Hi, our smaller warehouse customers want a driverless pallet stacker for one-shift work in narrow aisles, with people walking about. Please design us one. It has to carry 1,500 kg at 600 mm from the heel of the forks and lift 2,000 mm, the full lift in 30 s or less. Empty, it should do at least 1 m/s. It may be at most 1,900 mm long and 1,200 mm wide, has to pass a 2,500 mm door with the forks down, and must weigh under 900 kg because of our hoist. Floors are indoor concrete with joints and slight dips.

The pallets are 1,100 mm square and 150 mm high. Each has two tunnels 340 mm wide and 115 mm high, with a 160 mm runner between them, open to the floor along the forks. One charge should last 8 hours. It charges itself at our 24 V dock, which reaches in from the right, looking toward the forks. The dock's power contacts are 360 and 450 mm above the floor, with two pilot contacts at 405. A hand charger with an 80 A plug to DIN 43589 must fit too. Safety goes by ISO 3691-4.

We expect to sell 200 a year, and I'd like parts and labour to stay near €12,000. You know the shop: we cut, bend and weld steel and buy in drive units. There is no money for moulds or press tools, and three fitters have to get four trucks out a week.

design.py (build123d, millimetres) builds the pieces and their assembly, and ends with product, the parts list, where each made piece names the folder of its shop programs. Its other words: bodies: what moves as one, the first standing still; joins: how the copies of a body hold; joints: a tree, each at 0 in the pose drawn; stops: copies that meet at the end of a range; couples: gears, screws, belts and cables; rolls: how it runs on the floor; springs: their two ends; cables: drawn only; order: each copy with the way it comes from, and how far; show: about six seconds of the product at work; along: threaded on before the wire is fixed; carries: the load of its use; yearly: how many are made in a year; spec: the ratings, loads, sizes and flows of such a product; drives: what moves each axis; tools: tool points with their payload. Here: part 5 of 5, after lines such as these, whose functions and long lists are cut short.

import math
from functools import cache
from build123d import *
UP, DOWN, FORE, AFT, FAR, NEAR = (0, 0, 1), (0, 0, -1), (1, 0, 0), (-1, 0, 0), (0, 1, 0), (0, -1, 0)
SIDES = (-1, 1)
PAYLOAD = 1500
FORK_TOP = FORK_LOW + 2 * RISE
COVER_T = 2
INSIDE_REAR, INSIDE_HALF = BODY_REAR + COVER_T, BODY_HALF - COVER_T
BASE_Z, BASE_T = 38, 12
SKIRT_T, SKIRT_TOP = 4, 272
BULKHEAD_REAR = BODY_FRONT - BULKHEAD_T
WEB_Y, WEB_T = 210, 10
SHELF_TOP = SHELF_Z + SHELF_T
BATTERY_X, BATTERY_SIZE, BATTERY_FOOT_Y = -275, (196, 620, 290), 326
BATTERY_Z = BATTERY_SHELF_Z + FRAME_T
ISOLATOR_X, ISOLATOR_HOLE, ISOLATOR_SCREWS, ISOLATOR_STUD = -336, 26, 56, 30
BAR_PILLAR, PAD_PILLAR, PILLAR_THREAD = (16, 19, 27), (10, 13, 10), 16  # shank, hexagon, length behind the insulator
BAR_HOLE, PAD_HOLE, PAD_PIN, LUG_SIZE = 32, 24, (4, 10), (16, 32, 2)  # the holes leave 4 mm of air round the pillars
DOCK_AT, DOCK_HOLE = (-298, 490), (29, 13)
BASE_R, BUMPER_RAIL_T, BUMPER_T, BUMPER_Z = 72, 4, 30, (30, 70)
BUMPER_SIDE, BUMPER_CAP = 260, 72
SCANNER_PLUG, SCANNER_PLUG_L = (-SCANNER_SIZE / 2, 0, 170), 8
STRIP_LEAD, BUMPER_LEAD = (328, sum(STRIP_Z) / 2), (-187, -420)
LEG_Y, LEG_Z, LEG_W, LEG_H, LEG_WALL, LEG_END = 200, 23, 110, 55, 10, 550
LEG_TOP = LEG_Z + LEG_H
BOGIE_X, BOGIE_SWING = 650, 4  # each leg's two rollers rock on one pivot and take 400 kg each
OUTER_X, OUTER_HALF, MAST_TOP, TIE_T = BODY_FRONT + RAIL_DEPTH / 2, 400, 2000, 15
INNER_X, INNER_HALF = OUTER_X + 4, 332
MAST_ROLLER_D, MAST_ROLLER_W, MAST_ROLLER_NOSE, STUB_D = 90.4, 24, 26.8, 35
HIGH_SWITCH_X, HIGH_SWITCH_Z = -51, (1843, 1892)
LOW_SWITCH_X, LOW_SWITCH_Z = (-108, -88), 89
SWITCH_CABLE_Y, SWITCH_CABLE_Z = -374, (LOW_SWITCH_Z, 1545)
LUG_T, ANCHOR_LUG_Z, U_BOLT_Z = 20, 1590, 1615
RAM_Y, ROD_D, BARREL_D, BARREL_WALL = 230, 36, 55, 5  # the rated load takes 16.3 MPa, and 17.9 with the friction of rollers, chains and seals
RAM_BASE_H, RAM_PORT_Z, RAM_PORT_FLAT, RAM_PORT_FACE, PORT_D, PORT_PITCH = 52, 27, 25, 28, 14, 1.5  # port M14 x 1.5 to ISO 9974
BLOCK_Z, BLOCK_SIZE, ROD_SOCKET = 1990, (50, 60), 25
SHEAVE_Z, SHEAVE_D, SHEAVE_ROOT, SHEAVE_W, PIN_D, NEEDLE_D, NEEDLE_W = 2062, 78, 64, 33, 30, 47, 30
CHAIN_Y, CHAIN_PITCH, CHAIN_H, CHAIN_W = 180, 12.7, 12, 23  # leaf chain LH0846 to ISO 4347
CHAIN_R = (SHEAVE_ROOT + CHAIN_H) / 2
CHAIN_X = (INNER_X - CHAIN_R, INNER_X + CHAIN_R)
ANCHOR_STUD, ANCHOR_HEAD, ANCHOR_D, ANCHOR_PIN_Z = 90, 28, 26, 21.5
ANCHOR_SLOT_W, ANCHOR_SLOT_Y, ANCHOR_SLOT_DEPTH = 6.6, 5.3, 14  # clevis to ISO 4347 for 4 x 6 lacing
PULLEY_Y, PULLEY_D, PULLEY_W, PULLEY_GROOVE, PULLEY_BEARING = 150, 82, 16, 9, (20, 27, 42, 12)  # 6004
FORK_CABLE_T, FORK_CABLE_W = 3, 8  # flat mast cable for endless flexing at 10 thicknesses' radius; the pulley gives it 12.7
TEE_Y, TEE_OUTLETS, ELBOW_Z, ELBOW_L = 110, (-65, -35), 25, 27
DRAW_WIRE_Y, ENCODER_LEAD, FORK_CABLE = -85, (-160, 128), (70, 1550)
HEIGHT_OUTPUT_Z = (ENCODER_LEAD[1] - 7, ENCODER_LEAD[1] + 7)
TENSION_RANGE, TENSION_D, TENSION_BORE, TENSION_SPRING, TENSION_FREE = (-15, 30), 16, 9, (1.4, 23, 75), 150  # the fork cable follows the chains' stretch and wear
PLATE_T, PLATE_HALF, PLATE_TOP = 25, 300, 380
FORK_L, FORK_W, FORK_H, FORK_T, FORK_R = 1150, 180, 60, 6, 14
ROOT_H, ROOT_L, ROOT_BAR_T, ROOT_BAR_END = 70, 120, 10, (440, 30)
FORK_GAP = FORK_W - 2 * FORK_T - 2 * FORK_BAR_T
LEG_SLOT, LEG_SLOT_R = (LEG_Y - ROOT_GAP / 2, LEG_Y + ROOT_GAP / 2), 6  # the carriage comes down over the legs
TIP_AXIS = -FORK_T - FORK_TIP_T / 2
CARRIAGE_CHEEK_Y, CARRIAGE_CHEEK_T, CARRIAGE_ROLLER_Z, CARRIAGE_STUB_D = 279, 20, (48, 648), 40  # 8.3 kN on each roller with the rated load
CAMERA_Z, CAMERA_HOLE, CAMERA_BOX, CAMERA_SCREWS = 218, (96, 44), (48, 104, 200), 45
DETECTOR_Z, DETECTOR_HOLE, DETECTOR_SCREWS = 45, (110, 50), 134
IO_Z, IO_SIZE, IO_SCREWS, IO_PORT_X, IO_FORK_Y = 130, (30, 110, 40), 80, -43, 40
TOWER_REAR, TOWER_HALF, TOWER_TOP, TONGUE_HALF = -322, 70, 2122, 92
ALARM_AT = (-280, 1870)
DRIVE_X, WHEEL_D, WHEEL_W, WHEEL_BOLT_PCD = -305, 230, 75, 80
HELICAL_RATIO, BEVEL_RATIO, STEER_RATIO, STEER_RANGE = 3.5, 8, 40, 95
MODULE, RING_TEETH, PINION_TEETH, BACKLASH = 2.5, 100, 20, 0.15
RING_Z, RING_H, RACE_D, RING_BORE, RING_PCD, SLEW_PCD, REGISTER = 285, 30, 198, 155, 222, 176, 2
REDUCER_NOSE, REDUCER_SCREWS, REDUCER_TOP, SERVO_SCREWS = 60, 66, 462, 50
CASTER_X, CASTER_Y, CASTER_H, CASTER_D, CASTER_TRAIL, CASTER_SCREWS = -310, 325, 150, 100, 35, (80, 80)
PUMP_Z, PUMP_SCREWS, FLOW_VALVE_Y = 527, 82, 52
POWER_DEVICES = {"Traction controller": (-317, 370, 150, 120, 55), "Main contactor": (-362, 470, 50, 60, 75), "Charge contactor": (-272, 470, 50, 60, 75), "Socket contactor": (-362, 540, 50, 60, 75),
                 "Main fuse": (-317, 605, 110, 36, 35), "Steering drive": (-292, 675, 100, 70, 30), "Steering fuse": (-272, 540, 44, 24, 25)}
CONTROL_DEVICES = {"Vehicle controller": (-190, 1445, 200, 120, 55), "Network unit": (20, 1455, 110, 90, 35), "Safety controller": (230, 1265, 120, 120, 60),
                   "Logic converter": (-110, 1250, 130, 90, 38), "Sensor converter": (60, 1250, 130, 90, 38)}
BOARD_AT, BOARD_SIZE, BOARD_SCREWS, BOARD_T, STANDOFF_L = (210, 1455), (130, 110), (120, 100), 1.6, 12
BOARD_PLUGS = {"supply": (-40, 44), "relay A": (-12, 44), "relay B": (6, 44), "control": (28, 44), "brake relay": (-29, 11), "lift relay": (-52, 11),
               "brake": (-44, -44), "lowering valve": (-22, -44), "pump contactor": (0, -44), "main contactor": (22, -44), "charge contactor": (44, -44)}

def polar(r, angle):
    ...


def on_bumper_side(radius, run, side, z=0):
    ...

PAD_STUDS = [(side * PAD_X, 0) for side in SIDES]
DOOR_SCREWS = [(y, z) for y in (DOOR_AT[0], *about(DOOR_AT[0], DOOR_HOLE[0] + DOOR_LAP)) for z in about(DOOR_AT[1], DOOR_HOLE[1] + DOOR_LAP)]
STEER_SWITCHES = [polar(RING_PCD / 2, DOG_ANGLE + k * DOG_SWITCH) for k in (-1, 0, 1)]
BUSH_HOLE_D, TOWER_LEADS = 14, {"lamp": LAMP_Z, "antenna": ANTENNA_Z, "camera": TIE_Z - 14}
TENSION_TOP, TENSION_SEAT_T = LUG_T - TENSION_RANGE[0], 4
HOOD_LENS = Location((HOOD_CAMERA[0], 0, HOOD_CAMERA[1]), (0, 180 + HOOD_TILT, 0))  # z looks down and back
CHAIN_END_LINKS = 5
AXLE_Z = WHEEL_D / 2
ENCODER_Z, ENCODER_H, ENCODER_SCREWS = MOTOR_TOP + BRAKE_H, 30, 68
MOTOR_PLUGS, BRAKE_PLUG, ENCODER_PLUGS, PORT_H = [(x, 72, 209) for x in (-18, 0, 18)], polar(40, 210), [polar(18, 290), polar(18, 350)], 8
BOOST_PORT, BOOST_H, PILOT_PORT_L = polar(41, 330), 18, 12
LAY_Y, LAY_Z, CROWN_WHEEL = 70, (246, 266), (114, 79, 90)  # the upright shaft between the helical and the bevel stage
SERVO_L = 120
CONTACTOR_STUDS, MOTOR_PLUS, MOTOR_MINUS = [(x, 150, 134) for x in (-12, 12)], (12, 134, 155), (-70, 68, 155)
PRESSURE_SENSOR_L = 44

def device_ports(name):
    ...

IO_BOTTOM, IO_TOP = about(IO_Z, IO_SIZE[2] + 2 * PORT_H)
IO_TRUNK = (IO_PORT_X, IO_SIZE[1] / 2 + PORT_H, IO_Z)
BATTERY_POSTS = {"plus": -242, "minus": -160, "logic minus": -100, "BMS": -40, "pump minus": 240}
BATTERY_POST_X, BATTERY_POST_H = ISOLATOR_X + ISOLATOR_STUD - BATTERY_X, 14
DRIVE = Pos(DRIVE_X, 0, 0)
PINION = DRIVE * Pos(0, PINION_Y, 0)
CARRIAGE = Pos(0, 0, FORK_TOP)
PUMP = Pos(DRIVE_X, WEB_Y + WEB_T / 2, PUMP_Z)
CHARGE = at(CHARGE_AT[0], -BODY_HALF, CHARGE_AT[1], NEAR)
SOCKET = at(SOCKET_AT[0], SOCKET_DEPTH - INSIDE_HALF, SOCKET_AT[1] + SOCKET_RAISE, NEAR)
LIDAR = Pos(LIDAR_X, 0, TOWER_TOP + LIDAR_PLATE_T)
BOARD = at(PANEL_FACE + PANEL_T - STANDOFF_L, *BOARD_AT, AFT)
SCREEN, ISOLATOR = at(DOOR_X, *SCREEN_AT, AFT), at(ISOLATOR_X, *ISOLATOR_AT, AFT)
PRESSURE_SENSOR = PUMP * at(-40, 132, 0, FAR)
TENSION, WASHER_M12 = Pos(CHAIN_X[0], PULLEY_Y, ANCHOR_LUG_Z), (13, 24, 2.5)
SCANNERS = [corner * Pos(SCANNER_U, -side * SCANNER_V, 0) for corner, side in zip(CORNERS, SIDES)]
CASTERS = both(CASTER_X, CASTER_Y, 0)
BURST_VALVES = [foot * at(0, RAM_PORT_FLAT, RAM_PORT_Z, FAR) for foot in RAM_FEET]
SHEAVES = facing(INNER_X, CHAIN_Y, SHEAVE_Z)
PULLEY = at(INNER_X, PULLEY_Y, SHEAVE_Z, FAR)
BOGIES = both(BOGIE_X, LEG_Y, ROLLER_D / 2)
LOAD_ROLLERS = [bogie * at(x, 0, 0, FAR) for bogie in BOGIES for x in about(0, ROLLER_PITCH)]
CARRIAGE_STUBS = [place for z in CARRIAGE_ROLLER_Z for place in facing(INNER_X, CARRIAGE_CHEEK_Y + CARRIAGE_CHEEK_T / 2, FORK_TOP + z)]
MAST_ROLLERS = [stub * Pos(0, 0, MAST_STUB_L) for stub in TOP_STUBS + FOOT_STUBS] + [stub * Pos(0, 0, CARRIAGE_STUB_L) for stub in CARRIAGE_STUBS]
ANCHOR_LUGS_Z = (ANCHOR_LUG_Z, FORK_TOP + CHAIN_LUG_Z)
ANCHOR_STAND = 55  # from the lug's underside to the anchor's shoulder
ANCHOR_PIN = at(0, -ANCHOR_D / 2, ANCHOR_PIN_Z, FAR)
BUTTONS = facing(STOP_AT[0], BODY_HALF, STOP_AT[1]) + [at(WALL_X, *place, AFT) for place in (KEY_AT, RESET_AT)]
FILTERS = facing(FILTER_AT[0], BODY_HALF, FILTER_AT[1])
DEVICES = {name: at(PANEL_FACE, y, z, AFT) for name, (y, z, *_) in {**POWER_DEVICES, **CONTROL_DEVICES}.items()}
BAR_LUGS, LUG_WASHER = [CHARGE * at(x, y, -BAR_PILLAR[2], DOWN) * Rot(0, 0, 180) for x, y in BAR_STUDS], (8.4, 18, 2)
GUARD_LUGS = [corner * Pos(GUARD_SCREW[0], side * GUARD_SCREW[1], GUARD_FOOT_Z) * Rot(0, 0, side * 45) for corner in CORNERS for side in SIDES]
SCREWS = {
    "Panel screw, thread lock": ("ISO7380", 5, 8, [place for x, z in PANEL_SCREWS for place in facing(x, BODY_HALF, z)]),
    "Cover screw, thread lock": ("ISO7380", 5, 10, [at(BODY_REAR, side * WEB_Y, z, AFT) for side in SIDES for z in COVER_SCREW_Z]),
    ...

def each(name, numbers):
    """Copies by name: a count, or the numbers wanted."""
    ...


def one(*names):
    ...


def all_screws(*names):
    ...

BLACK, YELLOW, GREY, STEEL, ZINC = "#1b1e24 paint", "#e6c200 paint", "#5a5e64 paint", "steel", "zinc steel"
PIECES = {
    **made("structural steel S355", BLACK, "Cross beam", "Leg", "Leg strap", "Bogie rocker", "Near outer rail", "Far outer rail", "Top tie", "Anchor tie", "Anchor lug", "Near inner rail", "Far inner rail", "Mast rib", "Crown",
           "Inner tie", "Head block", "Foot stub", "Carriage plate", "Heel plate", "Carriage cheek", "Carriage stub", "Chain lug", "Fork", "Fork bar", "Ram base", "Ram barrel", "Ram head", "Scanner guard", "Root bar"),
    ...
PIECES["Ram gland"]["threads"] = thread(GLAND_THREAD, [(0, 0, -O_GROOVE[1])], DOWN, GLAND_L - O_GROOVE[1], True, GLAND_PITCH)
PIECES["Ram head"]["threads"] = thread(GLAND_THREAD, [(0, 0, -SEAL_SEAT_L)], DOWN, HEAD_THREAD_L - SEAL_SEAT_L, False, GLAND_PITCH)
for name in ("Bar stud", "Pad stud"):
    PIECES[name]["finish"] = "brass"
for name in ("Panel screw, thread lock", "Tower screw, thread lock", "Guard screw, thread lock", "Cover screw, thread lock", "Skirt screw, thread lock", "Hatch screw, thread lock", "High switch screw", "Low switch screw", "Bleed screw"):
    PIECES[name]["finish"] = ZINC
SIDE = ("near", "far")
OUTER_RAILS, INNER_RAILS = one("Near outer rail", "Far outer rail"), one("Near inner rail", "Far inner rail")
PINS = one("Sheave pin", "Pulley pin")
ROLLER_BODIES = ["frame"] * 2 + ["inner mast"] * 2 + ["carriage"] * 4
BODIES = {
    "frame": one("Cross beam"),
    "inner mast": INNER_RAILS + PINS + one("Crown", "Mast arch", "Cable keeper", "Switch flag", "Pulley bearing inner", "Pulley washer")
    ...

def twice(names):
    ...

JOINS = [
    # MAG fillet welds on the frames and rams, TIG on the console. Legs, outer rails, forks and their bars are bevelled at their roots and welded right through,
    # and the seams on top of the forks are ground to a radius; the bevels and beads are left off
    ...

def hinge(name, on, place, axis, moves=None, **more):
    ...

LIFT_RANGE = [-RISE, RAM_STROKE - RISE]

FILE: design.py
JOINTS = [
    {"name": "lift", "type": "slide", "on": "frame", "moves": "inner mast", "at": [INNER_X, 0, BLOCK_Z], "axis": UP, "range": LIFT_RANGE},
    {"name": "carriage", "type": "slide", "on": "inner mast", "moves": "carriage", "at": [INNER_X, 0, FORK_TOP + sum(CARRIAGE_ROLLER_Z) / 2], "axis": UP, "range": LIFT_RANGE},
    {"name": "cable tensioner", "type": "slide", "on": "frame", "moves": "cable tensioner", "at": list(TENSION.position), "axis": UP, "range": list(TENSION_RANGE), "holds_by": "load"},
    hinge("steering", "frame", DRIVE * Pos(0, 0, RING_Z + RING_H / 2), UP, "drive unit", range=[-STEER_RANGE, STEER_RANGE]),
    hinge("traction", "drive unit", DRIVE * Pos(0, 0, AXLE_Z), FAR, "drive wheel"),
    hinge("layshaft", "drive unit", DRIVE * Pos(0, LAY_Y, WHEEL_D), UP),
    hinge("traction rotor", "drive unit", DRIVE * Pos(0, 0, RING_Z + 100), UP),
    hinge("steering pinion", "frame", PINION * Pos(0, 0, SHELF_TOP), UP),
    hinge("steering rotor", "frame", PINION * Pos(0, 0, REDUCER_TOP + 50), UP),
    hinge("cable pulley", "inner mast", PULLEY, FAR),
    *(hinge(f"{side} sheave", "inner mast", place, FAR) for side, place in zip(SIDE, SHEAVES)),
    *(hinge(f"{side} caster", "frame", place * Pos(0, 0, CASTER_H - 20), UP) for side, place in zip(SIDE, CASTERS)),
    *(hinge(f"{side} caster wheel", f"{side} caster", place * Pos(-CASTER_TRAIL, 0, CASTER_D / 2), FAR) for side, place in zip(SIDE, CASTERS)),
    *(hinge(f"{side} bogie", "frame", place, FAR, range=[-BOGIE_SWING, BOGIE_SWING], holds_by="load") for side, place in zip(SIDE, BOGIES)),
    *(hinge(f"load roller {n}", f"{side} bogie", place, FAR) for n, (side, place) in enumerate(zip(twice(SIDE), LOAD_ROLLERS), 1)),
    *(hinge(f"mast roller {n}", body, place * Pos(0, 0, MAST_ROLLER_W / 2), FAR) for n, (body, place) in enumerate(zip(ROLLER_BODIES, MAST_ROLLERS), 1)),
]

COUPLES = [
    {"follows": "carriage", "drive": "lift", "ratio": 1, "cable": True},
    {"follows": "steering pinion", "drive": "steering", "ratio": -RING_TEETH / PINION_TEETH, "between": one("Steering pinion", "Slewing gear")},
    {"follows": "steering rotor", "drive": "steering pinion", "ratio": STEER_RATIO, "between": one("Reducer input", "Reducer output"), "unit": True},
    {"follows": "layshaft", "drive": "traction", "ratio": BEVEL_RATIO, "between": one("Gearbox layshaft", "Gearbox output"), "unit": True},
    {"follows": "traction rotor", "drive": "layshaft", "ratio": -HELICAL_RATIO, "between": one("Gearbox input", "Gearbox layshaft"), "unit": True},
]


# ======== Chains, and the hoses and wiring

RED, BLACK_LEAD, GREY_LEAD, SAFETY_LEAD, DATA_LEAD = "#b3261e rubber", "black rubber", "#77797c rubber", "#d8b800 rubber", "#2f7d4f rubber"
BEND = 3.6  # bend radius in diameters


def run(body, d, *points):
    """Along the straights between these points on one body, with each corner rounded."""
    line = [Vector(p) for p in points]
    ways = [(b - a).normalized() for a, b in zip(line, line[1:])]
    marks = [(line[0], ways[0])]
    for corner, before, after in zip(line[1:], ways, ways[1:]):
        half = math.radians(before.get_angle(after)) / 2
        if half > 0.01:
            reach, bulge = BEND * d * math.tan(half), BEND * d * (1 / math.cos(half) - 1)
            marks += [(corner - before * reach, before), (corner + (after - before).normalized() * bulge, (before + after).normalized()), (corner + after * reach, after)]
    marks.append((line[-1], ways[-1]))
    return [[body, [round(v, 2) for v in p], [round(v, 4) for v in way]] for p, way in marks]


def cable(d, finish, *runs):
    return {"d": d, "finish": finish, "through": [mark for marks in runs for mark in marks]}


def tray(start, moves, end):
    """From the last point of start to the last point of end: "z 900" goes along z to that height, a bare "z" to the far end's."""
    points = [Vector(p) for p in start]
    for move in moves.split(", "):
        axis, *value = move.split()
        place, k = list(points[-1]), "xyz".index(axis)
        place[k] = float(value[0]) if value else tuple(end[-1])[k]
        points.append(Vector(place))
    return [*points, *end[-2::-1]]


def lead(d, finish, start, end, moves):
    return cable(d, finish, run("frame", d, *tray(start, moves, end)))


def steered_lead(d, finish, plug, beside, end, moves):
    """Up from a plug on the drive unit to the steering axis, where it twists, and out through the near web."""
    foot, x = (DRIVE * Pos(*plug)).position, DRIVE_X + beside
    over = [(x, 0, STEER_LOOP_Z[0]), (x, 0, STEER_LOOP_Z[1]), (x, -WEB_Y + 30, STEER_LOOP_Z[1])]
    return cable(d, finish, run("drive unit", d, foot, foot + Vector(UP) * 5), run("frame", d, *tray(over, moves, end)))


def over_sheave(y):
    return [["inner mast", [INNER_X + polar(CHAIN_R, a)[0], y, SHEAVE_Z + polar(CHAIN_R, a)[1]], [polar(1, a - 90)[0], 0, polar(1, a - 90)[1]]] for a in range(180, -1, -30)]


def chain_strand(y):
    fixed, moving = (z + ANCHOR_STAND + ANCHOR_PIN_Z + CHAIN_END_LINKS * CHAIN_PITCH + CHAIN_H / 2 for z in ANCHOR_LUGS_Z)
    return cable(CHAIN_H, "blackened steel", [["frame", [CHAIN_X[0], y, fixed], UP]], over_sheave(y), [["carriage", [CHAIN_X[1], y, moving], DOWN]])


def on(place, *points):
    return [(place * Pos(*p)).position for p in points]


def plug(name, port):
    return on(DEVICES[name], device_ports(name)[port])


def board_plug(port):
    return on(BOARD, (*BOARD_PLUGS[port], BOARD_T))


def battery_post(name):
    return [(BATTERY_X + BATTERY_POST_X, BATTERY_POSTS[name], BATTERY_Z + BATTERY_SIZE[2] + BATTERY_POST_H)]


def fork_lead(side):
    """Through the slot's corner, over the leg's round edge, and past the root bar's end onto the top of the fork's inner bar, where the roller box cannot pinch it."""
    x, slot_y, slot_z, bar_y, bar_z, end = IO_PORT_X, LEG_SLOT[0] + 4, -FORK_T - 4, LEG_Y - FORK_GAP / 2 - 4, 3 - FORK_T - FORK_R, ROOT_BAR_END[0]
    way = [(x, IO_FORK_Y, IO_BOTTOM), (x, IO_FORK_Y, 80), (x, slot_y, 80), (x, slot_y, slot_z), (end + 5, slot_y, slot_z), (end + 35, bar_y, bar_z), (800, bar_y, bar_z), (900, LEG_Y, TIP_AXIS), (FORK_L - 30, LEG_Y, TIP_AXIS)]
    return cable(4, GREY_LEAD, run("carriage", 4, *on(CARRIAGE, *((u, side * v, w) for u, v, w in way))))


def ram_hose(outlet, valve):
    """An arch from the tee to a burst valve, so that neither has to be in line."""
    start, end = Vector(INNER_X, TEE_Y + outlet, PORT_Z + ELBOW_L), on(valve, (0, ELBOW_L, ELBOW_Z))[0]
    return cable(14, BLACK_LEAD, run("frame", 14, start, start + (0, 0, 95), end + (0, 0, 95), end))


def brake_hose():
    """Up from the brake's piston to the steering axis, where it twists with the leads, and through the far web to the valve block."""
    foot, x = (DRIVE * Pos(*BOOST_PORT, ENCODER_Z + BOOST_H)).position, DRIVE_X + 40
    port = on(PUMP, (0, 132 + PILOT_PORT_L, 0))
    return cable(6, BLACK_LEAD, run("drive unit", 6, foot, foot + Vector(UP) * 5), run("frame", 6, *tray([(x, 0, STEER_LOOP_Z[0])], "z 680, y 100, x -210, y 400, z 575, x, z, y", port)))


def bumper_lead():
    """Out of the near cap, round in a loop beside the mast's foot, and back under the base plate. The ribs of its corrugated conduit are left off"""
    start = on_bumper_side(BASE_R + BUMPER_RAIL_T + BUMPER_T / 2, BUMPER_SIDE, -1, sum(BUMPER_Z) / 2)
    turn, under = -95, BASE_Z - 8
    loop = [start, (turn, *start[1:]), (turn, BUMPER_LEAD[1], under), (*BUMPER_LEAD, under), (*BUMPER_LEAD, 100)]
    return cable(8, BLACK_LEAD, run("frame", 7, *tray(plug("Safety controller", "bumper"), "x -300, z 1160, x -400, y, z 225, x, z", loop)))


STEER_LOOP_Z, PORT_Z, INSIDE_X = (645, 692), LEG_TOP + RAM_PORT_Z, BULKHEAD_REAR - 15
PRESSURE_PORT = on(PUMP, (40, 146, 0), (40, 200, 0), (40, 200, -316), (40, -45, -316))
ISOLATOR_STUDS = [on(ISOLATOR, (x, -44, -ISOLATOR_STUD)) for x in (-18, 18)]
PHASE_PLUGS = {phase: (x, y, RING_Z + z) for phase, (x, y, z) in zip("UVW", MOTOR_PLUGS)}
ENCODER_OUTPUTS = [(x, y, ENCODER_Z + ENCODER_H + PORT_H) for x, y in ENCODER_PLUGS]
LUG_BARRELS = [on(lug, (LUG_SIZE[1], 0, 4.25)) for lug in BAR_LUGS]
PAD_PINS = [on(CHARGE, (x, y, -PAD_PILLAR[2] - PAD_PIN[1])) for x, y in PAD_STUDS]
SCREEN_PLUG = on(SCREEN, (-70, -50, -30), (-70, -50, -50), (130, -50, -50), (130, -90, -50), (-20, -90, -50))  # a loose loop, so the door comes away far enough to unplug it
SOCKET_POLES, SOCKET_PILOT = [on(SOCKET, (x, 0, -30)) for x in (-12, 12)], on(SOCKET, (0, 6, -30))
BUTTON_PLUGS = [on(button, (0, 0, -COVER_T - 42)) for button in BUTTONS]
FAN_PLUGS = [on(place, (0, -45, -26)) for place in FILTERS]
SCANNER_PLUGS = [on(scanner * Pos(*SCANNER_PLUG), (-SCANNER_PLUG_L, 0, 0), (-50, 0, 0), (-50, 0, 30)) for scanner in SCANNERS]
STRIP_PLUGS = [[(x, side * STRIP_LEAD[0], STRIP_LEAD[1]) for x in (INSIDE_REAR - SKIRT_T, INSIDE_REAR + 10)] for side in SIDES]
STEER_SWITCH_PLUGS = [on(DRIVE, (x, y, SHELF_TOP + 22)) for x, y in STEER_SWITCHES]
TOWER_PLUGS = {name: [(TOWER_REAR - (12 if name == "camera" else 0), 0, z), (TOWER_REAR + 12, 0, z)] for name, z in TOWER_LEADS.items()}
LOW_SWITCH_PLUG = [(x, SWITCH_CABLE_Y, LOW_SWITCH_Z) for x in (LOW_SWITCH_X[0] - 7, INSIDE_X)]
HIGH_SWITCH_PLUG = [(HIGH_SWITCH_X, -350, HIGH_SWITCH_Z[0] - 7), (HIGH_SWITCH_X, -350, 1800), (OUTER_X + 15, -350, 1800), (OUTER_X, SWITCH_CABLE_Y, 1760),
                    (OUTER_X, SWITCH_CABLE_Y, SWITCH_CABLE_Z[1]), (INSIDE_X, SWITCH_CABLE_Y, SWITCH_CABLE_Z[1])]
HEIGHT_PLUGS = [[(CHAIN_X[1] - 10, DRAW_WIRE_Y - 48, z), (CHAIN_X[1] - 10, ENCODER_LEAD[0], z), (INSIDE_X, ENCODER_LEAD[0], z)] for z in HEIGHT_OUTPUT_Z]
FORK_LOOP_Z = 1460
FORK_RISER = [(CHAIN_X[0], FORK_CABLE[0], FORK_LOOP_Z), (CHAIN_X[0], *FORK_CABLE), (INSIDE_X, *FORK_CABLE)]
FORK_TENSION = on(TENSION, (0, 0, FORK_LOOP_Z - ANCHOR_LUG_Z), (0, 0, TENSION_TOP + 30))
FORK_DROP = on(CARRIAGE, (CHAIN_X[1], PULLEY_Y, PLATE_TOP + 35), (CHAIN_X[1], PULLEY_Y, 330), (IO_PORT_X, 110, 240), (IO_PORT_X, 110, IO_Z), IO_TRUNK)

# Rails
#   Power, 24 V 250 A: battery > isolator > 250 A fuse > main contactor > traction controller (62 A, 190 A peak), pump (120 A); 35 mm2, and 3 x 16 mm2 to the traction motor.
#   Steering, 24 V 25 A: the traction controller's supply studs > 25 A slow fuse > steering drive (21 A, 50 A peak); 2 x 2.5 mm2.
#   Charge, 24 V 80 A: charge plate > charge contactor > 100 A fuse > isolator > battery; 16 mm2. The plate is dead until both pilot pads report the dock.
#   Hand charge, 24 V 60 A: socket > socket contactor > 80 A fuse > isolator > battery; 16 mm2. The charger's plug bridges the pilot pin to minus, and the charger
#   then pulls the contactor in, even on a flat battery; without the plug the pins are dead. The safety controller reads the same bridge and locks the drives.
#   Key, 24 V 3 A: 15 A fuse > key switch > both converters' enable inputs and both drives' logic. The traction controller precharges the drives' capacitors
#   from it before the main contactor closes. With the key off nothing draws current.
#   Logic, 24 V 8 A: 15 A fuse > logic converter > vehicle controller, safety controller and coil board.
#   Sensors, 24 V 4 A: 15 A fuse > the logic converter's input terminals > sensor converter > network unit and fans.
# Drivers and inputs, each by the cable of its name below
#   Traction motor and its encoder's first output: traction controller. Steering servo, its encoder and the three steering switches: steering drive.
#   Pump motor: its start contactor. Brake, lowering valve, pump, main and charge contactors: coil board, 1 A an output. No two of the board's plugs are alike.
#   Lidar, obstacle camera, antenna, touch screen and fork module: network unit, with power in the same cable.
#   Pallet camera, pallet switch and fork sensors: fork module, which reports them to the vehicle and safety controllers over the network.
#   Flow valve, pressure sensor, the height encoder's first output, both limit switches, dock sensor, pilot pads, battery management, light strips, signal lamp and voice alarm: vehicle controller.
#   The flow valve sets the lowering speed at any load and, opened while the pump runs, slows the lift to a creep. A fall in pressure shows that the forks have landed,
#   and lowering ends before the chains hang slack.
#   Stop buttons, scanners, bumper, reset button, socket pilot, the second outputs of traction and height encoders, the steering's safe position and the main contactor's mirror contact: safety controller.
# Safe speeds, which the safety controller watches from the traction and height encoders, the steering's position and the pallet switch
#   Body first with the forks under 500 mm: 1.3 m/s empty and 1.0 laden within 15 degrees of straight, 0.6 m/s in tighter curves; 0.45 m/s2 sideways at most.
#   Forks first, or forks over 500 mm, or no height signal: 0.3 m/s. Where the scanners' fields are cut back to dock: 0.1 m/s, which stops within the bumper's depth.
# Stops
#   A scanner or fork sensor opens the lift relay at once, which drops pump and lowering valve. The drive ramps down under the safety controller's watch, at 1.2 m/s2 body first
#   and 0.4 forks first or raised, which takes a tyre's grip of 0.4 at most; then its torque goes off and the brake relay opens. The main contactor stays closed.
#   A stop button, the bumper, a missed ramp or a relay that fails to open takes both drives' torque off and opens relay A in the plus and relay B in the minus of brake,
#   lowering valve, pump and main contactor. Body first, the brake alone is stronger than the ramp at any load; forks first, the fields allow for a locked wheel, 90 mm.
#   Each of the four relays has a lead of its own and is read back, so a fault in one prevents the next start.
# Each lead ends in a keyed plug or a ring lug and is tied to the frame, the steered ones only from the web on; plugs, ties and all lugs but the charge bars' are left off
CABLES = [
    *(chain_strand(side * CHAIN_Y + k * ANCHOR_SLOT_Y) for side in SIDES for k in SIDES),
    cable(1, STEEL, [["frame", [CHAIN_X[1], DRAW_WIRE_Y, LEG_TOP + 86], UP], ["carriage", [CHAIN_X[1], DRAW_WIRE_Y, FORK_TOP + PLATE_TOP - 16], UP]]),  # draw wire
    cable(14, BLACK_LEAD, run("frame", 14, *PRESSURE_PORT, (*tuple(PRESSURE_PORT[-1])[:2], PORT_Z), (-185, TEE_Y, PORT_Z), (INNER_X - 28, TEE_Y, PORT_Z))),  # pressure hose 2SC DN6, 40 MPa
    ram_hose(TEE_OUTLETS[0], BURST_VALVES[0]), ram_hose(TEE_OUTLETS[1], BURST_VALVES[1]),  # ram hoses 2SC DN6 with swivel nuts
    brake_hose(),  # microbore hose DN2, 63 MPa
    cable(4, GREY_LEAD, run("carriage", 4, *on(CARRIAGE, (IO_PORT_X, 0, IO_BOTTOM), (IO_PORT_X, 0, DETECTOR_Z + 20)))),  # pallet switch
    cable(5, DATA_LEAD, run("carriage", 5, *on(CARRIAGE, (IO_PORT_X, 0, IO_TOP), (IO_PORT_X, 0, CAMERA_Z - 15)))),  # pallet camera
    *(fork_lead(side) for side in SIDES),  # fork sensors
    lead(11, RED, battery_post("plus"), ISOLATOR_STUDS[0], "z"),  # battery plus
    steered_lead(8, BLACK_LEAD, PHASE_PLUGS["U"], -10, plug("Traction controller", "U"), "y -250, x -375, y -325, z, y, x"),  # traction motor, phase U
    steered_lead(8, BLACK_LEAD, PHASE_PLUGS["V"], 0, plug("Traction controller", "V"), "y -210, z 580, x -220, y, x -280, z, x"),  # traction motor, phase V
    steered_lead(8, BLACK_LEAD, PHASE_PLUGS["W"], 10, plug("Traction controller", "W"), "y -305, z 605, x -355, y, z, x"),  # traction motor, phase W
    lead(11, RED, ISOLATOR_STUDS[1], plug("Main fuse", "in"), "z 1185, y, x -390, z 685, x -310, z, x"),  # isolator to fuse
    lead(11, RED, plug("Main fuse", "drives"), plug("Main contactor", "in"), "x -310, y, z, x"),  # fuse to main contactor
    lead(11, RED, plug("Main contactor", "out"), plug("Traction controller", "plus"), "x -310, y -250, z, y, x"),  # drives, plus
    lead(11, BLACK_LEAD, battery_post("minus"), plug("Traction controller", "minus"), "z 1100, x -400, y -350, z, y, x"),  # drives, minus
    lead(11, RED, plug("Traction controller", "pump"), on(PUMP, CONTACTOR_STUDS[0]), "x -325, y -255, z 705, x -235, y, x, z"),  # pump, plus, to the start contactor
    lead(11, BLACK_LEAD, battery_post("pump minus"), on(PUMP, MOTOR_MINUS), "z 1100, y 365, x -435, z, y, x"),  # pump, minus, to the motor
    lead(8, RED, plug("Main fuse", "charge"), plug("Charge contactor", "battery"), "x -295, y -215, z 660, y, z, x"),  # charge fuse
    lead(8, RED, plug("Charge contactor", "plate"), LUG_BARRELS[1], "x -295, z 390, y, x -355, z, x"),  # charge plate, plus
    lead(8, BLACK_LEAD, plug("Traction controller", "charge"), LUG_BARRELS[0], "x -285, z 420, x -355, z, y, x"),  # charge plate, minus
    lead(8, RED, plug("Main fuse", "socket"), plug("Socket contactor", "battery"), "x -260, z 665, y -280, x -355, y, x -295, z, x"),  # socket fuse
    lead(8, RED, plug("Socket contactor", "socket"), SOCKET_POLES[0], "x -320, y -290, z, x, y"),  # charge socket, plus
    lead(8, BLACK_LEAD, plug("Traction controller", "socket"), SOCKET_POLES[1], "x -285, z 440, x -355, z, x, y"),  # charge socket, minus
    lead(3, GREY_LEAD, plug("Socket contactor", "coil"), SOCKET_PILOT, "x -275, z 655, x, z, y"),  # socket pilot
    lead(4, SAFETY_LEAD, plug("Safety controller", "socket"), plug("Socket contactor", "pilot"), "x -325, z 1050, y, x -285, z, x"),  # drive-away lock
    lead(8, GREY_LEAD, plug("Traction controller", "steering"), plug("Steering fuse", "in"), "x -330, z, y, x"),  # to the steering fuse
    lead(8, GREY_LEAD, plug("Steering fuse", "out"), plug("Steering drive", "supply"), "x -270, y -345, z, y, x"),  # steering supply
    lead(8, BLACK_LEAD, on(PINION, (0, -42, REDUCER_TOP + SERVO_L - 12)), plug("Steering drive", "servo"), "y -240, z 735, y -315, z, y, x"),  # steering servo and its encoder
    steered_lead(5, GREY_LEAD, ENCODER_OUTPUTS[0], 20, plug("Traction controller", "encoder"), "y -220, z 435, x -230, y, x -270, z, x"),  # traction encoder, first output
    steered_lead(5, SAFETY_LEAD, ENCODER_OUTPUTS[1], 30, plug("Safety controller", "encoder"), "y -235, x -215, y -360, z 1055, y, x -270, z, x"),  # traction encoder, second output
    steered_lead(5, GREY_LEAD, (*BRAKE_PLUG, ENCODER_Z + PORT_H), -19, board_plug("brake"), "y -200, z 655, x -235, z 695, y 370, z, y, x"),  # brake
    lead(4, GREY_LEAD, STEER_SWITCH_PLUGS[0], plug("Steering drive", "left"), "z 620, x -235, y, z, x"),  # steering switch, left
    lead(4, GREY_LEAD, STEER_SWITCH_PLUGS[1], plug("Steering drive", "home"), "z 610, x -235, y, z, x"),  # steering switch, home
    lead(4, GREY_LEAD, STEER_SWITCH_PLUGS[2], plug("Steering drive", "right"), "z 620, y -55, x -245, y, z, x"),  # steering switch, right
    lead(5, DATA_LEAD, plug("Steering drive", "CAN out"), plug("Traction controller", "CAN"), "x -245, y -395, z, x -295, y, x"),  # CAN to the traction controller
    lead(5, DATA_LEAD, plug("Vehicle controller", "CAN"), plug("Steering drive", "CAN in"), "x -270, y -370, z 745, y, z, x"),  # CAN to the steering drive
    lead(5, RED, plug("Main fuse", "logic"), plug("Logic converter", "plus"), "x -250, z 740, y -360, z 1050, y, z, x"),  # converters, plus
    lead(5, BLACK_LEAD, battery_post("logic minus"), plug("Logic converter", "minus"), "z 1175, y -165, z, y, x"),  # converters, minus
    lead(5, GREY_LEAD, plug("Logic converter", "sensors"), plug("Sensor converter", "in"), "x -250, y, x"),  # sensor converter, supply and enable
    lead(5, GREY_LEAD, plug("Logic converter", "vehicle"), plug("Vehicle controller", "supply"), "x -270, y -205, z, y, x"),  # vehicle controller
    lead(5, GREY_LEAD, plug("Logic converter", "safety"), plug("Safety controller", "supply"), "x -270, z 1310, y, z, x"),  # safety controller
    lead(5, GREY_LEAD, plug("Logic converter", "coil board"), board_plug("supply"), "x -312, y, z, x"),  # coil board
    lead(4, GREY_LEAD, plug("Logic converter", "key"), BUTTON_PLUGS[2], "x -240, y 55, z, y, x"),  # key switch
    lead(5, RED, plug("Logic converter", "drives"), plug("Traction controller", "key"), "x -285, z 1055, y -390, z, y, x"),  # key rail to the traction controller
    lead(4, RED, plug("Traction controller", "logic out"), plug("Steering drive", "logic"), "x -275, y -385, z, y, x"),  # key rail to the steering drive
    lead(5, GREY_LEAD, plug("Sensor converter", "network"), plug("Network unit", "supply"), "x -255, z, y, x"),  # network unit
    lead(5, GREY_LEAD, plug("Vehicle controller", "coil board"), board_plug("control"), "x -275, z, y, x"),  # coil commands
    lead(5, SAFETY_LEAD, plug("Safety controller", "relay A"), board_plug("relay A"), "x -280, y 185, z, y, x"),  # relay A and its read-back
    lead(5, SAFETY_LEAD, plug("Safety controller", "relay B"), board_plug("relay B"), "x -270, z 1425, y, z, x"),  # relay B and its read-back
    lead(5, SAFETY_LEAD, plug("Safety controller", "brake relay"), board_plug("brake relay"), "x -295, z 1355, y 190, z, y, x"),  # brake relay and its read-back
    lead(5, SAFETY_LEAD, plug("Safety controller", "lift relay"), board_plug("lift relay"), "x -290, y 310, z, y, x"),  # lift relay and its read-back
    lead(5, SAFETY_LEAD, plug("Safety controller", "traction"), plug("Traction controller", "torque off"), "x -275, z 1145, x -410, y -360, z 440, y, x -275, z, x"),  # traction, safe torque off in two channels
    lead(5, SAFETY_LEAD, plug("Safety controller", "steering"), plug("Steering drive", "safety"), "x -290, y 185, z 1050, y -365, z 740, y, x -245, z, x"),  # steering, safe torque off in two channels and safe position
    lead(4, SAFETY_LEAD, plug("Safety controller", "contactor"), plug("Main contactor", "mirror"), "x, z 1275, y -360, x -300, z 725, y -330, z, y, x"),  # mirror contact
    lead(4, GREY_LEAD, board_plug("lowering valve"), on(PUMP, (88, 40, 45)), "x -260, y 360, z 745, x, y, z"),  # lowering valve
    lead(4, GREY_LEAD, plug("Vehicle controller", "flow valve"), on(PUMP, (88, 40 + FLOW_VALVE_Y, 45)), "x -260, z 1335, x, y 360, z 610, y, z"),  # flow valve
    lead(4, GREY_LEAD, plug("Vehicle controller", "pressure"), on(PRESSURE_SENSOR, (0, 0, PRESSURE_SENSOR_L)), "x -275, z 1230, y 375, z, y 410, x, y"),  # pressure sensor
    lead(4, GREY_LEAD, board_plug("pump contactor"), on(PUMP, (24, 150, 90)), "x -225, z 1335, y, z, x"),  # pump contactor
    lead(4, GREY_LEAD, board_plug("main contactor"), plug("Main contactor", "coil"), "x -225, z 1380, y -360, z 690, x -290, y -320, z, y, x"),  # main contactor
    lead(4, GREY_LEAD, board_plug("charge contactor"), plug("Charge contactor", "coil"), "x -315, y -385, z, y, x"),  # charge contactor
    lead(4, SAFETY_LEAD, plug("Safety controller", "near stop"), BUTTON_PLUGS[0], "x -280, z 1270, x -315, y -135, x, z, y"),  # near stop button
    lead(6, SAFETY_LEAD, plug("Safety controller", "near scanner"), SCANNER_PLUGS[0], "x -325, z 1055, y, z 720, x, z"),  # near scanner
    lead(4, GREY_LEAD, plug("Sensor converter", "near fan"), FAN_PLUGS[0], "x -250, z 1250, x -285, y, x, z"),  # near fan
    lead(4, GREY_LEAD, plug("Vehicle controller", "near strip"), STRIP_PLUGS[0], "x -320, y -390, z, y, x"),  # near light strip
    lead(4, SAFETY_LEAD, plug("Safety controller", "far stop"), BUTTON_PLUGS[1], "x -285, z 1180, x, z, y"),  # far stop button
    lead(6, SAFETY_LEAD, plug("Safety controller", "far scanner"), SCANNER_PLUGS[1], "x -270, y, z 700, x, z"),  # far scanner
    lead(4, GREY_LEAD, plug("Sensor converter", "far fan"), FAN_PLUGS[1], "x, z 1250, y, z"),  # far fan
    lead(4, GREY_LEAD, plug("Vehicle controller", "far strip"), STRIP_PLUGS[1], "x -335, z 1180, x -385, y 375, z, y, x"),  # far light strip
    bumper_lead(),  # bumper
    lead(4, SAFETY_LEAD, plug("Safety controller", "reset"), BUTTON_PLUGS[3], "x -270, z, y, x"),  # reset button
    lead(5, DATA_LEAD, plug("Safety controller", "vehicle"), plug("Vehicle controller", "safety"), "x -280, y, z, x"),  # safety status
    lead(5, DATA_LEAD, plug("Network unit", "vehicle"), plug("Vehicle controller", "network"), "x -265, z 1465, y, z, x"),  # Ethernet
    lead(5, DATA_LEAD, plug("Network unit", "safety"), plug("Safety controller", "network"), "x -242, z 1350, y, x -280, z, x"),  # safe Ethernet, for the fork sensors
    cable(FORK_CABLE_T, BLACK_LEAD, run("frame", FORK_CABLE_W, *tray(plug("Network unit", "forks"), "x -253, y 130, z, y, x", FORK_RISER)), run("cable tensioner", FORK_CABLE_W, *FORK_TENSION),
          over_sheave(PULLEY_Y), run("carriage", FORK_CABLE_W, *FORK_DROP)),  # fork module, two screened pairs side by side: a loose loop, the tensioner, then flat over the pulley
    lead(6, DATA_LEAD, plug("Network unit", "lidar"), on(LIDAR, (0, 0, -12)), "x, y -10, z 1575, y -55, z 1980, y, z"),  # lidar
    lead(5, DATA_LEAD, plug("Network unit", "camera"), TOWER_PLUGS["camera"], "x -245, z 1575, y 55, z, y, x"),  # obstacle camera
    lead(4, BLACK_LEAD, plug("Network unit", "antenna"), TOWER_PLUGS["antenna"], "x -255, y 30, z, y, x"),  # antenna
    lead(5, DATA_LEAD, plug("Network unit", "screen"), SCREEN_PLUG, "x, y 70, z, y"),  # touch screen
    lead(4, GREY_LEAD, plug("Vehicle controller", "lamp"), TOWER_PLUGS["lamp"], "x -265, z 1570, y -30, z, y, x"),  # signal lamp
    lead(4, GREY_LEAD, plug("Vehicle controller", "alarm"), [(ALARM_AT[0], COVER_T + 24 - TOWER_HALF, ALARM_AT[1])], "x, z 1570, y -25, z, y"),  # voice alarm
    lead(5, DATA_LEAD, plug("Vehicle controller", "battery"), battery_post("BMS"), "x, z 1335, y, z"),  # battery management
    lead(5, DATA_LEAD, plug("Vehicle controller", "height"), HEIGHT_PLUGS[0], "x -305, y -390, z 200, y, z, x"),  # height encoder, first output
    lead(5, SAFETY_LEAD, plug("Safety controller", "height"), HEIGHT_PLUGS[1], "x -320, z 1140, x -400, y -365, z 210, x -220, y, z, x"),  # height encoder, second output
    lead(4, GREY_LEAD, plug("Vehicle controller", "high"), HIGH_SWITCH_PLUG, "x -260, z, y, x"),  # high limit switch
    lead(4, GREY_LEAD, plug("Vehicle controller", "low"), LOW_SWITCH_PLUG, "x -310, y -395, z 165, y -425, x -200, y, z, x"),  # low limit switch
    lead(4, GREY_LEAD, plug("Vehicle controller", "dock"), [(DOCK_AT[0], 16 - INSIDE_HALF, DOCK_AT[1])], "x -260, y -385, x, z, y"),  # dock sensor
    lead(3, GREY_LEAD, plug("Vehicle controller", "pad 1"), PAD_PINS[0], "x -260, z 1370, y -365, z 730, y -320, x, z, y"),  # pilot pad
    lead(3, GREY_LEAD, plug("Vehicle controller", "pad 2"), PAD_PINS[1], "x -260, z 1375, y -370, z 740, x, z 650, y -400, z, y"),  # pilot pad
]

# ======== Order of assembly

def put(names, way=None, travel=60):
    return {"put": [names] if isinstance(names, str) else names, **({"from": list(way), "travel": travel} if way else {})}


def put_by(names, *moves):
    return {**put(names), "path": [list(move) for move in moves]}


def group(name, steps, way, travel):
    return [{"group": name, "steps": steps}, put(f"@{name}", way, travel)]


def group_by(name, steps, *moves):
    return [{"group": name, "steps": steps}, put_by(f"@{name}", *moves)]


def put_pair(names, travel=60, way=1):
    """A near and a far copy, each from outside (1) or from the middle (-1)."""
    return [put(name, (0, side * way, 0), travel) for name, side in zip(names, SIDES)]

def fasten(name, numbers=None):
    """Steps that put these screws in, each along its own axis."""
    _, _, length, places = SCREWS[name]
    ways = {}
    for n in numbers or range(1, len(places) + 1):
        ways.setdefault(tuple(round(v, 4) for v in Plane(places[n - 1]).z_dir), []).append(f"{name}-{n}")
    return [put(names, way, length + 2) for way, names in ways.items()]


def fasten_inside(name, lift):
    """Upright screws in the body: in from the rear, this far above their holes."""
    return put_by(all_screws(name), (0, 0, lift), (-300, 0, 0))


def outward(place):
    return tuple(round(v, 4) for v in Plane(place).z_dir)


def mast_roller(n):
    way = outward(MAST_ROLLERS[n - 1])
    return [put(f"Roller shim-{n}", way, 30), put([f"Mast roller hub-{n}", f"Mast roller-{n}"], way, 30)]


def load_roller(n):
    rings = lambda k: [f"Roller bearing inner-{k}", f"Roller bearing outer-{k}"]
    steps = [put(f"Roller hub-{n}"), put(f"Roller tyre-{n}", FAR, 90), put(rings(2 * n - 1), FAR, 20), put(f"Roller axle-{n}", NEAR, 100), put(rings(2 * n), NEAR, 35)]
    return group(f"load roller {n}", steps, FAR, 20)


def bogie(n):
    near, far = ([put(f"Bogie rocker-{k}"), put(f"Bogie bush-{k}", NEAR, 15)] for k in (2 * n - 1, 2 * n))
    steps = [*near, *load_roller(2 * n - 1), *load_roller(2 * n), *group(f"far rocker {n}", far, FAR, 20)]
    return [*group(f"bogie {n}", steps, UP, 90), put(f"Bogie pivot-{n}", NEAR, 135), put(f"Pivot screw-{n}", DOWN, 20), put(f"Bogie stop-{n}", FAR, 25)]


def ram(n):
    gland = [put(f"Ram gland-{n}"), {"put": [f"Rod seal-{n}"], "in_place": "opened"}, put(f"Guide bush-{n}", DOWN, 20), put(f"Rod wiper-{n}", UP, 15), {"put": [f"Gland O-ring-{n}"], "in_place": "opened"}]
    plunger = [put(f"Ram plunger-{n}"), put(f"Ram piston-{n}", DOWN, 20), *fasten("Piston screw, thread lock", [n])]
    steps = [put(f"Ram barrel-{n}"), put(f"Ram base-{n}", DOWN, 20), put(f"Ram head-{n}", UP, 20), *group(f"plunger {n}", plunger, UP, 1000), *group(f"gland {n}", gland, UP, 230), put(f"Bleed washer-{n}", FORE, 10),
             *fasten("Bleed screw", [n])]
    return [*group_by(f"ram {n}", steps, (0, 0, -30), (150, 0, 0)), *fasten("Rod set screw, thread lock", [n]), put(f"Burst valve-{n}", FAR if n == 1 else NEAR, 14)]


def sheave(n):
    inward = FAR if n == 1 else NEAR
    wheel = [put(f"Sheave-{n}"), put([f"Sheave bearing inner-{n}", f"Sheave bearing outer-{n}"], inward, 40)]
    return [put(f"Sheave washer-{n}", inward, 20), *group(f"sheave {n}", wheel, inward, 40), put(PINS[n - 1], inward, 85)]


def chain_anchor(n):
    steps = [put(f"Chain anchor-{n}"), put(f"Anchor lock nut-{n}", DOWN, 75), put(f"Leaf chain end-{n}", UP, 30), put(f"Anchor pin-{n}", NEAR, 32),
             put(f"Anchor clip-{n}", tuple(Plane(ANCHOR_PIN).x_dir), 10)]
    return [*group(f"anchor {n}", steps, UP, 60), put(f"Anchor nut-{n}", DOWN, 40), put(f"Anchor spring pin-{n}", FAR if n % 2 else NEAR, 25)]


def corner_scanner(n):
    out = (-1, SIDES[n - 1], 0)
    steps = [put(f"Scanner guard-{n}"), put([f"Safety scanner-{n}", f"Scanner window-{n}"], DOWN, 40), *fasten("Scanner screw", (2 * n - 1, 2 * n))]
    return [*group(f"scanner {n}", steps, out, 150), *fasten("Guard screw, thread lock", (2 * n - 1, 2 * n)), *fasten("Hanger screw, thread lock", (2 * n - 1, 2 * n)),
            put(f"Light strip-{n}", out, 80)]


CHASSIS = [
    put("Cross beam-1"), put(each("Leg", 2), FORE), put(each("Leg strap", 2), DOWN), put(each("Near roller cheek", 2), NEAR, 80), put(each("Far roller cheek", 2), FAR, 80), put(each("Stop pad", (1, 2, 5, 6)), UP), put(OUTER_RAILS, UP),
    *put_pair(one("Near foot plate", "Far foot plate")), put("Base plate-1", AFT), put("Bulkhead-1", AFT, 360), put(each("Plate spacer", 8), AFT, 20), put(each("Web", 2), UP, 200), put("Drive shelf-1", AFT, 300),
    put(each("Caster plate", 2), AFT, 300), put("Skirt-1", AFT, 360), put(each("Guard hanger", 2), UP, 100), *(put(f"Guard lug-{n}", tuple(Plane(lug).x_dir), 40) for n, lug in enumerate(GUARD_LUGS, 1)),
    put(each("Side frame", 2), UP, 100), put("Battery shelf-1", AFT, 300), put("Deck-1", AFT, 300), put("Isolator bracket-1", UP), put(each("Stop pad", (3, 4)), AFT),
    put("Top tie-1", UP), put("Lidar post-1", UP), put("Lidar plate-1", UP),
]
ANCHOR_TIE = [put("Anchor tie-1"), put(each("Anchor lug", 2), FORE), put("Tower spine-1", AFT)]
DRIVE_UNIT = [
    put(one("Gearbox housing", "Gearbox output", "Gearbox layshaft", "Gearbox input")), put(one("Drive wheel hub", "Drive tyre"), NEAR, 170), *fasten("Wheel bolt, thread lock"),
    put(one("Slewing gear", "Slewing ring"), UP), *fasten("Gear screw, thread lock"), put("Steering dog-1", UP), *fasten("Dog screw, thread lock"),
]
STEERING_GEAR = [put(one("Steering reducer", "Reducer output", "Reducer input")), put("Steering pinion-1", DOWN), put("Pinion washer-1", DOWN), *fasten("Pinion screw, thread lock")]
CARRIAGE_STEPS = [
    put("Carriage plate-1"), put("Heel plate-1", AFT), put(each("Carriage cheek", 2), AFT), *(put(f"Carriage stub-{n}", outward(stub), 30) for n, stub in enumerate(CARRIAGE_STUBS, 1)), put(each("Chain lug", 2), AFT), put("Camera box-1", AFT),
    put(each("Fork bar", 4), FORE), put(each("Fork", 2), UP, 80), put(each("Root bar", 4), DOWN, 80), put(each("Fork tip", 2), DOWN), *(step for n in range(5, 9) for step in mast_roller(n)),
    put(each("Fork sensor", 2), AFT, 40), put(each("Sensor nose", 2), FORE), *fasten("Nose screw"), put("Pallet camera-1", FORE, 80), *fasten("Pallet camera screw"),
    put(one("Pallet switch", "Pallet flap"), AFT), *fasten("Pallet switch screw"), put("Fork module-1", AFT), *fasten("Fork module screw"),
    put(one("Cable tab", "Wire tab"), UP), *fasten("Tab screw, thread lock"), put("Cable gland-2", UP, 20), put("Draw-wire end-1", DOWN, 20),
    *chain_anchor(3), *chain_anchor(4),
]
INNER_MAST = [
    put("Crown-1"), put(each("Head block", 2) + each("Chain keeper", 2) + one("Cable keeper"), DOWN), put(INNER_RAILS, DOWN), put(each("Inner tie", 2), AFT), put("Mast arch-1", FORE),
    *put_pair(each("Mast rib", 2)), *put_pair(each("Foot stub", 2), 20), put("Switch flag-1", NEAR), *mast_roller(3), *mast_roller(4),
    *sheave(1), *fasten("Pin screw, thread lock"), *sheave(2),
    *group("cable pulley", [put("Cable pulley-1"), put(one("Pulley bearing inner", "Pulley bearing outer"), NEAR, 20)], NEAR, 30), put("Pulley washer-1", NEAR, 20), *fasten("Pulley screw, thread lock"),
    *ram(1), *ram(2),
    *group("carriage", CARRIAGE_STEPS, DOWN, 870),
]
CONSOLE = [
    put("Console shell-1"), *put_pair(each("Console lug", 2), 40, -1), put("Shoulder rim-1", AFT), put("Console wall-1", (-1, 0, 1)),
    *(put([f"Filter grille-{n}", f"Filter mat-{n}", f"Fan-{n}"], outward(place), 50) for n, place in enumerate(FILTERS, 1)), *put_pair(each("Stop disc", 2), 20), *put_pair(each("Stop button", 2), 20),
    put(one("Key switch", "Reset button"), AFT, 20), *put_pair(each("Contact block", 2), 20, -1), put(each("Contact block", (3, 4)), FORE, 20),
    put(each("Door nut", len(DOOR_SCREWS)), FORE, 10),
]
DOOR = [
    put("Console door-1"), put(each("Screen nut", 4), FORE, 10), put("Touch screen-1", AFT, 40), *fasten("Screen screw"),
]
NEAR_PANEL = [
    put("Socket bracket-1"), put(each("Bracket nut", 2), FAR, 10), put(each("Socket shelf", 2), NEAR), put(one("Charge socket", "Socket pins"), NEAR, 80), *fasten("Socket screw"), put("Near side panel-1", NEAR, 20), *fasten("Bracket screw, thread lock"), put("Dock sensor-1", FAR, 20),
]
CHARGE_PLATE = [
    put("Charge insulator-1"), put(each("Charge bar", 2) + each("Charge pad", 2), NEAR, 20), put(each("Bar pillar", 2) + each("Pad pillar", 2), FAR, 20), *fasten("Bar stud"), *fasten("Pad stud"),
]
POWER_SCREWS = 2 * len(POWER_DEVICES)
ORDER = [
    *CHASSIS, put(each("Grommet", 3), FORE, 15), put(each("Switch lead grommet", 2), AFT, 15),
    *bogie(1), *bogie(2), *fasten("Skirt screw, thread lock"),
    *(put([f"Caster mount-{n}", f"Caster fork-{n}", f"Caster wheel-{n}"], DOWN, 160) for n in (1, 2)), *fasten("Caster screw, thread lock"),
    put_by(one("Valve block", "Oil tank", "Pump motor", "Motor link", "Lowering valve", "Flow valve", "Pressure sensor"), (0, 0, 10), (-300, 0, 0)), *fasten("Pump bolt, thread lock"),
    put(each("Steering stop", 2), DOWN, 25), *fasten("Stop screw, thread lock"), *group("drive unit", DRIVE_UNIT, DOWN, 340), *fasten("Slewing screw, thread lock"), put_by(each("Steering switch", 3), (0, 0, 45), (-300, 0, 0)),
    put_by(one("Traction stator", "Traction rotor"), (0, 0, 130), (-300, 0, 0)), fasten_inside("Motor screw", 290),
    put(one("Brake body", "Brake disc"), UP, 70), *fasten("Brake screw"), put(one("Traction encoder", "Encoder hub"), UP, 30), fasten_inside("Encoder screw", 55),
    *group_by("steering gear", STEERING_GEAR, (0, 0, 90), (-250, 0, 0)), fasten_inside("Reducer screw", 130),
    put_by(one("Steering stator", "Steering rotor"), (0, 0, 35), (-250, 0, 0)), fasten_inside("Servo screw", 140),
    put_by("Low limit switch-1", (0, 0, 30), (0, 50, 0), (150, 0, 0)), *fasten("Low switch screw"), put("Hose tee-1", UP), *fasten("Tee screw"), put("Height encoder-1", UP), *fasten("Draw-wire screw"),
    put(each("Wear pad", 2), FORE, 20), *fasten("Wear pad screw, thread lock"), *group_by("inner mast", INNER_MAST, (0, 0, 1780), (300, 0, 0)),
    *(step for n in (1, 2) for step in group(f"top roller {n}", [put(f"Mast stub-{n}"), *mast_roller(n)], UP, 260)), *put_pair(each("Stub bolt", 2), 40),
    *group("anchor tie", ANCHOR_TIE, AFT, 240), *fasten("Tie screw, thread lock"), put(each("U-bolt", 2), FORE, 130), put(each("U-bolt nut", 4), AFT, 20), *chain_anchor(1), *chain_anchor(2),
    *group("tension tube", [put("Tension tube-1"), put("Tension spring-1", UP, 115)], DOWN, 45), put("Tension washer-1", UP, 10), put("Cable gland-1", UP, 20),
    put("High limit switch-1", FORE, 40), *fasten("High switch screw"), put(each("Lifting eye", 2), UP, 25),
    *group("power plate", [put("Power plate-1"), put(one(*POWER_DEVICES), AFT, 20), *fasten("Device screw", range(1, POWER_SCREWS + 1))], AFT, 300),
    *group_by("control plate", [put("Control plate-1"), put(each("Board standoff", 4), FORE, 15), put("Coil board-1", AFT, 20), *fasten("Board screw"), put(one(*CONTROL_DEVICES), AFT, 20),
                                *fasten("Device screw", range(POWER_SCREWS + 1, POWER_SCREWS + 2 * len(CONTROL_DEVICES) + 1))], (-20, 0, 0), (0, 800, 0)),
    *fasten("Plate screw"), put("Battery-1", AFT, 300), *fasten("Battery screw, thread lock"), put("Isolator switch-1", FORE, 45), *fasten("Isolator screw, thread lock"),
    put("Bumper rail-1", DOWN), *fasten("Rail screw"), put(["Bumper-1", *each("Bumper cap", 2)], DOWN), *corner_scanner(1), *corner_scanner(2),
    put(one("Navigation lidar", "Lidar window"), UP), *fasten("Lidar screw"), put(each("Canopy post", 4), UP), *fasten("Post screw"), put("Canopy-1", UP), *fasten("Canopy screw"),
    *group("console", CONSOLE, AFT, 320), *fasten("Console screw, thread lock"), *group("door", DOOR, AFT, 50), *fasten("Door screw"),
    *group("tower cover", [put("Tower cover-1"), put(each("Cable bush", 3), FORE, 20), put(one("Signal lamp", "Antenna"), AFT, 20), *fasten("Lamp screw"), put("Voice alarm-1", FAR, 20)], AFT, 150), *fasten("Tower screw, thread lock"),
    *group("camera hood", [put("Camera hood-1"), put("Obstacle camera-1", outward(HOOD_LENS), 25), *fasten("Obstacle camera screw")], AFT, 40), *fasten("Hood screw"),
    *group("near panel", NEAR_PANEL, NEAR, 100), put("Far side panel-1", FAR, 20), *fasten("Panel screw, thread lock"), *group("charge plate", CHARGE_PLATE, NEAR, 40),
    put(each("Insulator washer", 4), NEAR, 20), *fasten("Insulator screw, thread lock"), put(each("Ring lug", 2), FAR, 15), put(each("Lug washer", 2), FAR, 15), put_by(all_screws("Lug screw"), (0, 28, 0), (-250, 0, 0)),
    put_by("Wheel hatch-1", (0, 0, 30), (-100, 0, 0)), *fasten("Hatch screw, thread lock"),
    put("Rear cover-1", AFT, 120), *fasten("Cover screw, thread lock"), put(["Pallet-1", *each("Pallet pad", 4)], UP, 130),
]

RAM_AREA = 2 * math.pi * ROD_D ** 2 / 4
product = {
    "name": "Driverless pallet stacker robot (AGV forklift), 1500 kg",
    "yearly": 200,
    "pieces": PIECES,
    "bodies": BODIES,
    "joins": JOINS,
    "joints": JOINTS,
    "couples": COUPLES,
    "stops": [{"joint": "lift", "at": LIFT_RANGE[0], "between": one("Near inner rail", "Stop pad")}, {"joint": "lift", "at": LIFT_RANGE[1], "between": one("Ram piston", "Ram gland")},
              *({"joint": "carriage", "at": LIFT_RANGE[0], "between": list(pair)} for pair in zip(each("Carriage cheek", 2), each("Stop pad", (5, 6)))),
              *({"joint": "cable tensioner", "at": end, "between": [copy, "Anchor lug-2"]} for end, copy in zip(TENSION_RANGE, one("Tension washer", "Tension tube"))),
              *({"joint": f"{side} bogie", "at": way * BOGIE_SWING, "between": [f"Bogie rocker-{2 * n}", f"Bogie stop-{n}"]} for n, side in enumerate(SIDE, 1) for way in SIDES)],
    "springs": [{"copy": "Tension spring-1", "from": ["cable tensioner", list(on(TENSION, (0, 0, -TENSION_SPRING[2]))[0])], "to": ["frame", list(TENSION.position)]}],
    "drives": [
        {"joint": "lift", "by": one("Ram barrel", "Ram plunger"), "rated": round(18 * RAM_AREA), "peak": round(20 * RAM_AREA), "speed": 46, "brake": True},  # 18 and 20 MPa; the brake is the check valve
        {"joint": "steering", "by": one("Steering stator", "Steering rotor"), "rated": 230, "peak": 550, "speed": 90},
        {"joint": "traction", "by": one("Traction stator", "Traction rotor"), "rated": 127, "peak": 380, "speed": 645, "brake": True},
    ],
    "tools": [{"on": f"Fork-{n}", "at": [600, side * LEG_Y, FORK_TOP], "payload_kg": PAYLOAD / 2} for n, side in enumerate(SIDES, 1)],
    "rolls": {"along": FORE, "driven_by": "traction",
              "wheels": [["traction", "Drive tyre-1"], *([f"load roller {n}", f"Roller tyre-{n}"] for n in range(1, 5)), *([f"{side} caster wheel", f"Caster wheel-{n}"] for n, side in enumerate(SIDE, 1))]},
    "cables": CABLES,
    "order": ORDER,
    "show": [{"move": {"lift": LIFT_RANGE[1]}, "seconds": 2}, {"move": {"traction": 300}, "seconds": 1}, {"move": {"lift": LIFT_RANGE[1] - 40}, "seconds": 0.4}, {"move": {"traction": 0}, "seconds": 1},
             {"move": {"lift": 0}, "seconds": 1.4}, {"move": {"steering": 90}, "seconds": 0.6}, {"move": {"steering": 0}, "seconds": 0.6}],
    "carries": [{"on": each("Fork", 2), "newtons": PAYLOAD * 9.81}],
    "spec": {"grams": 800000, "volts": 24, "watts": 500, "run_hours": 8, "loads": [{"in": barrel, "bar": 200} for barrel in each("Ram barrel", 2)]},
}
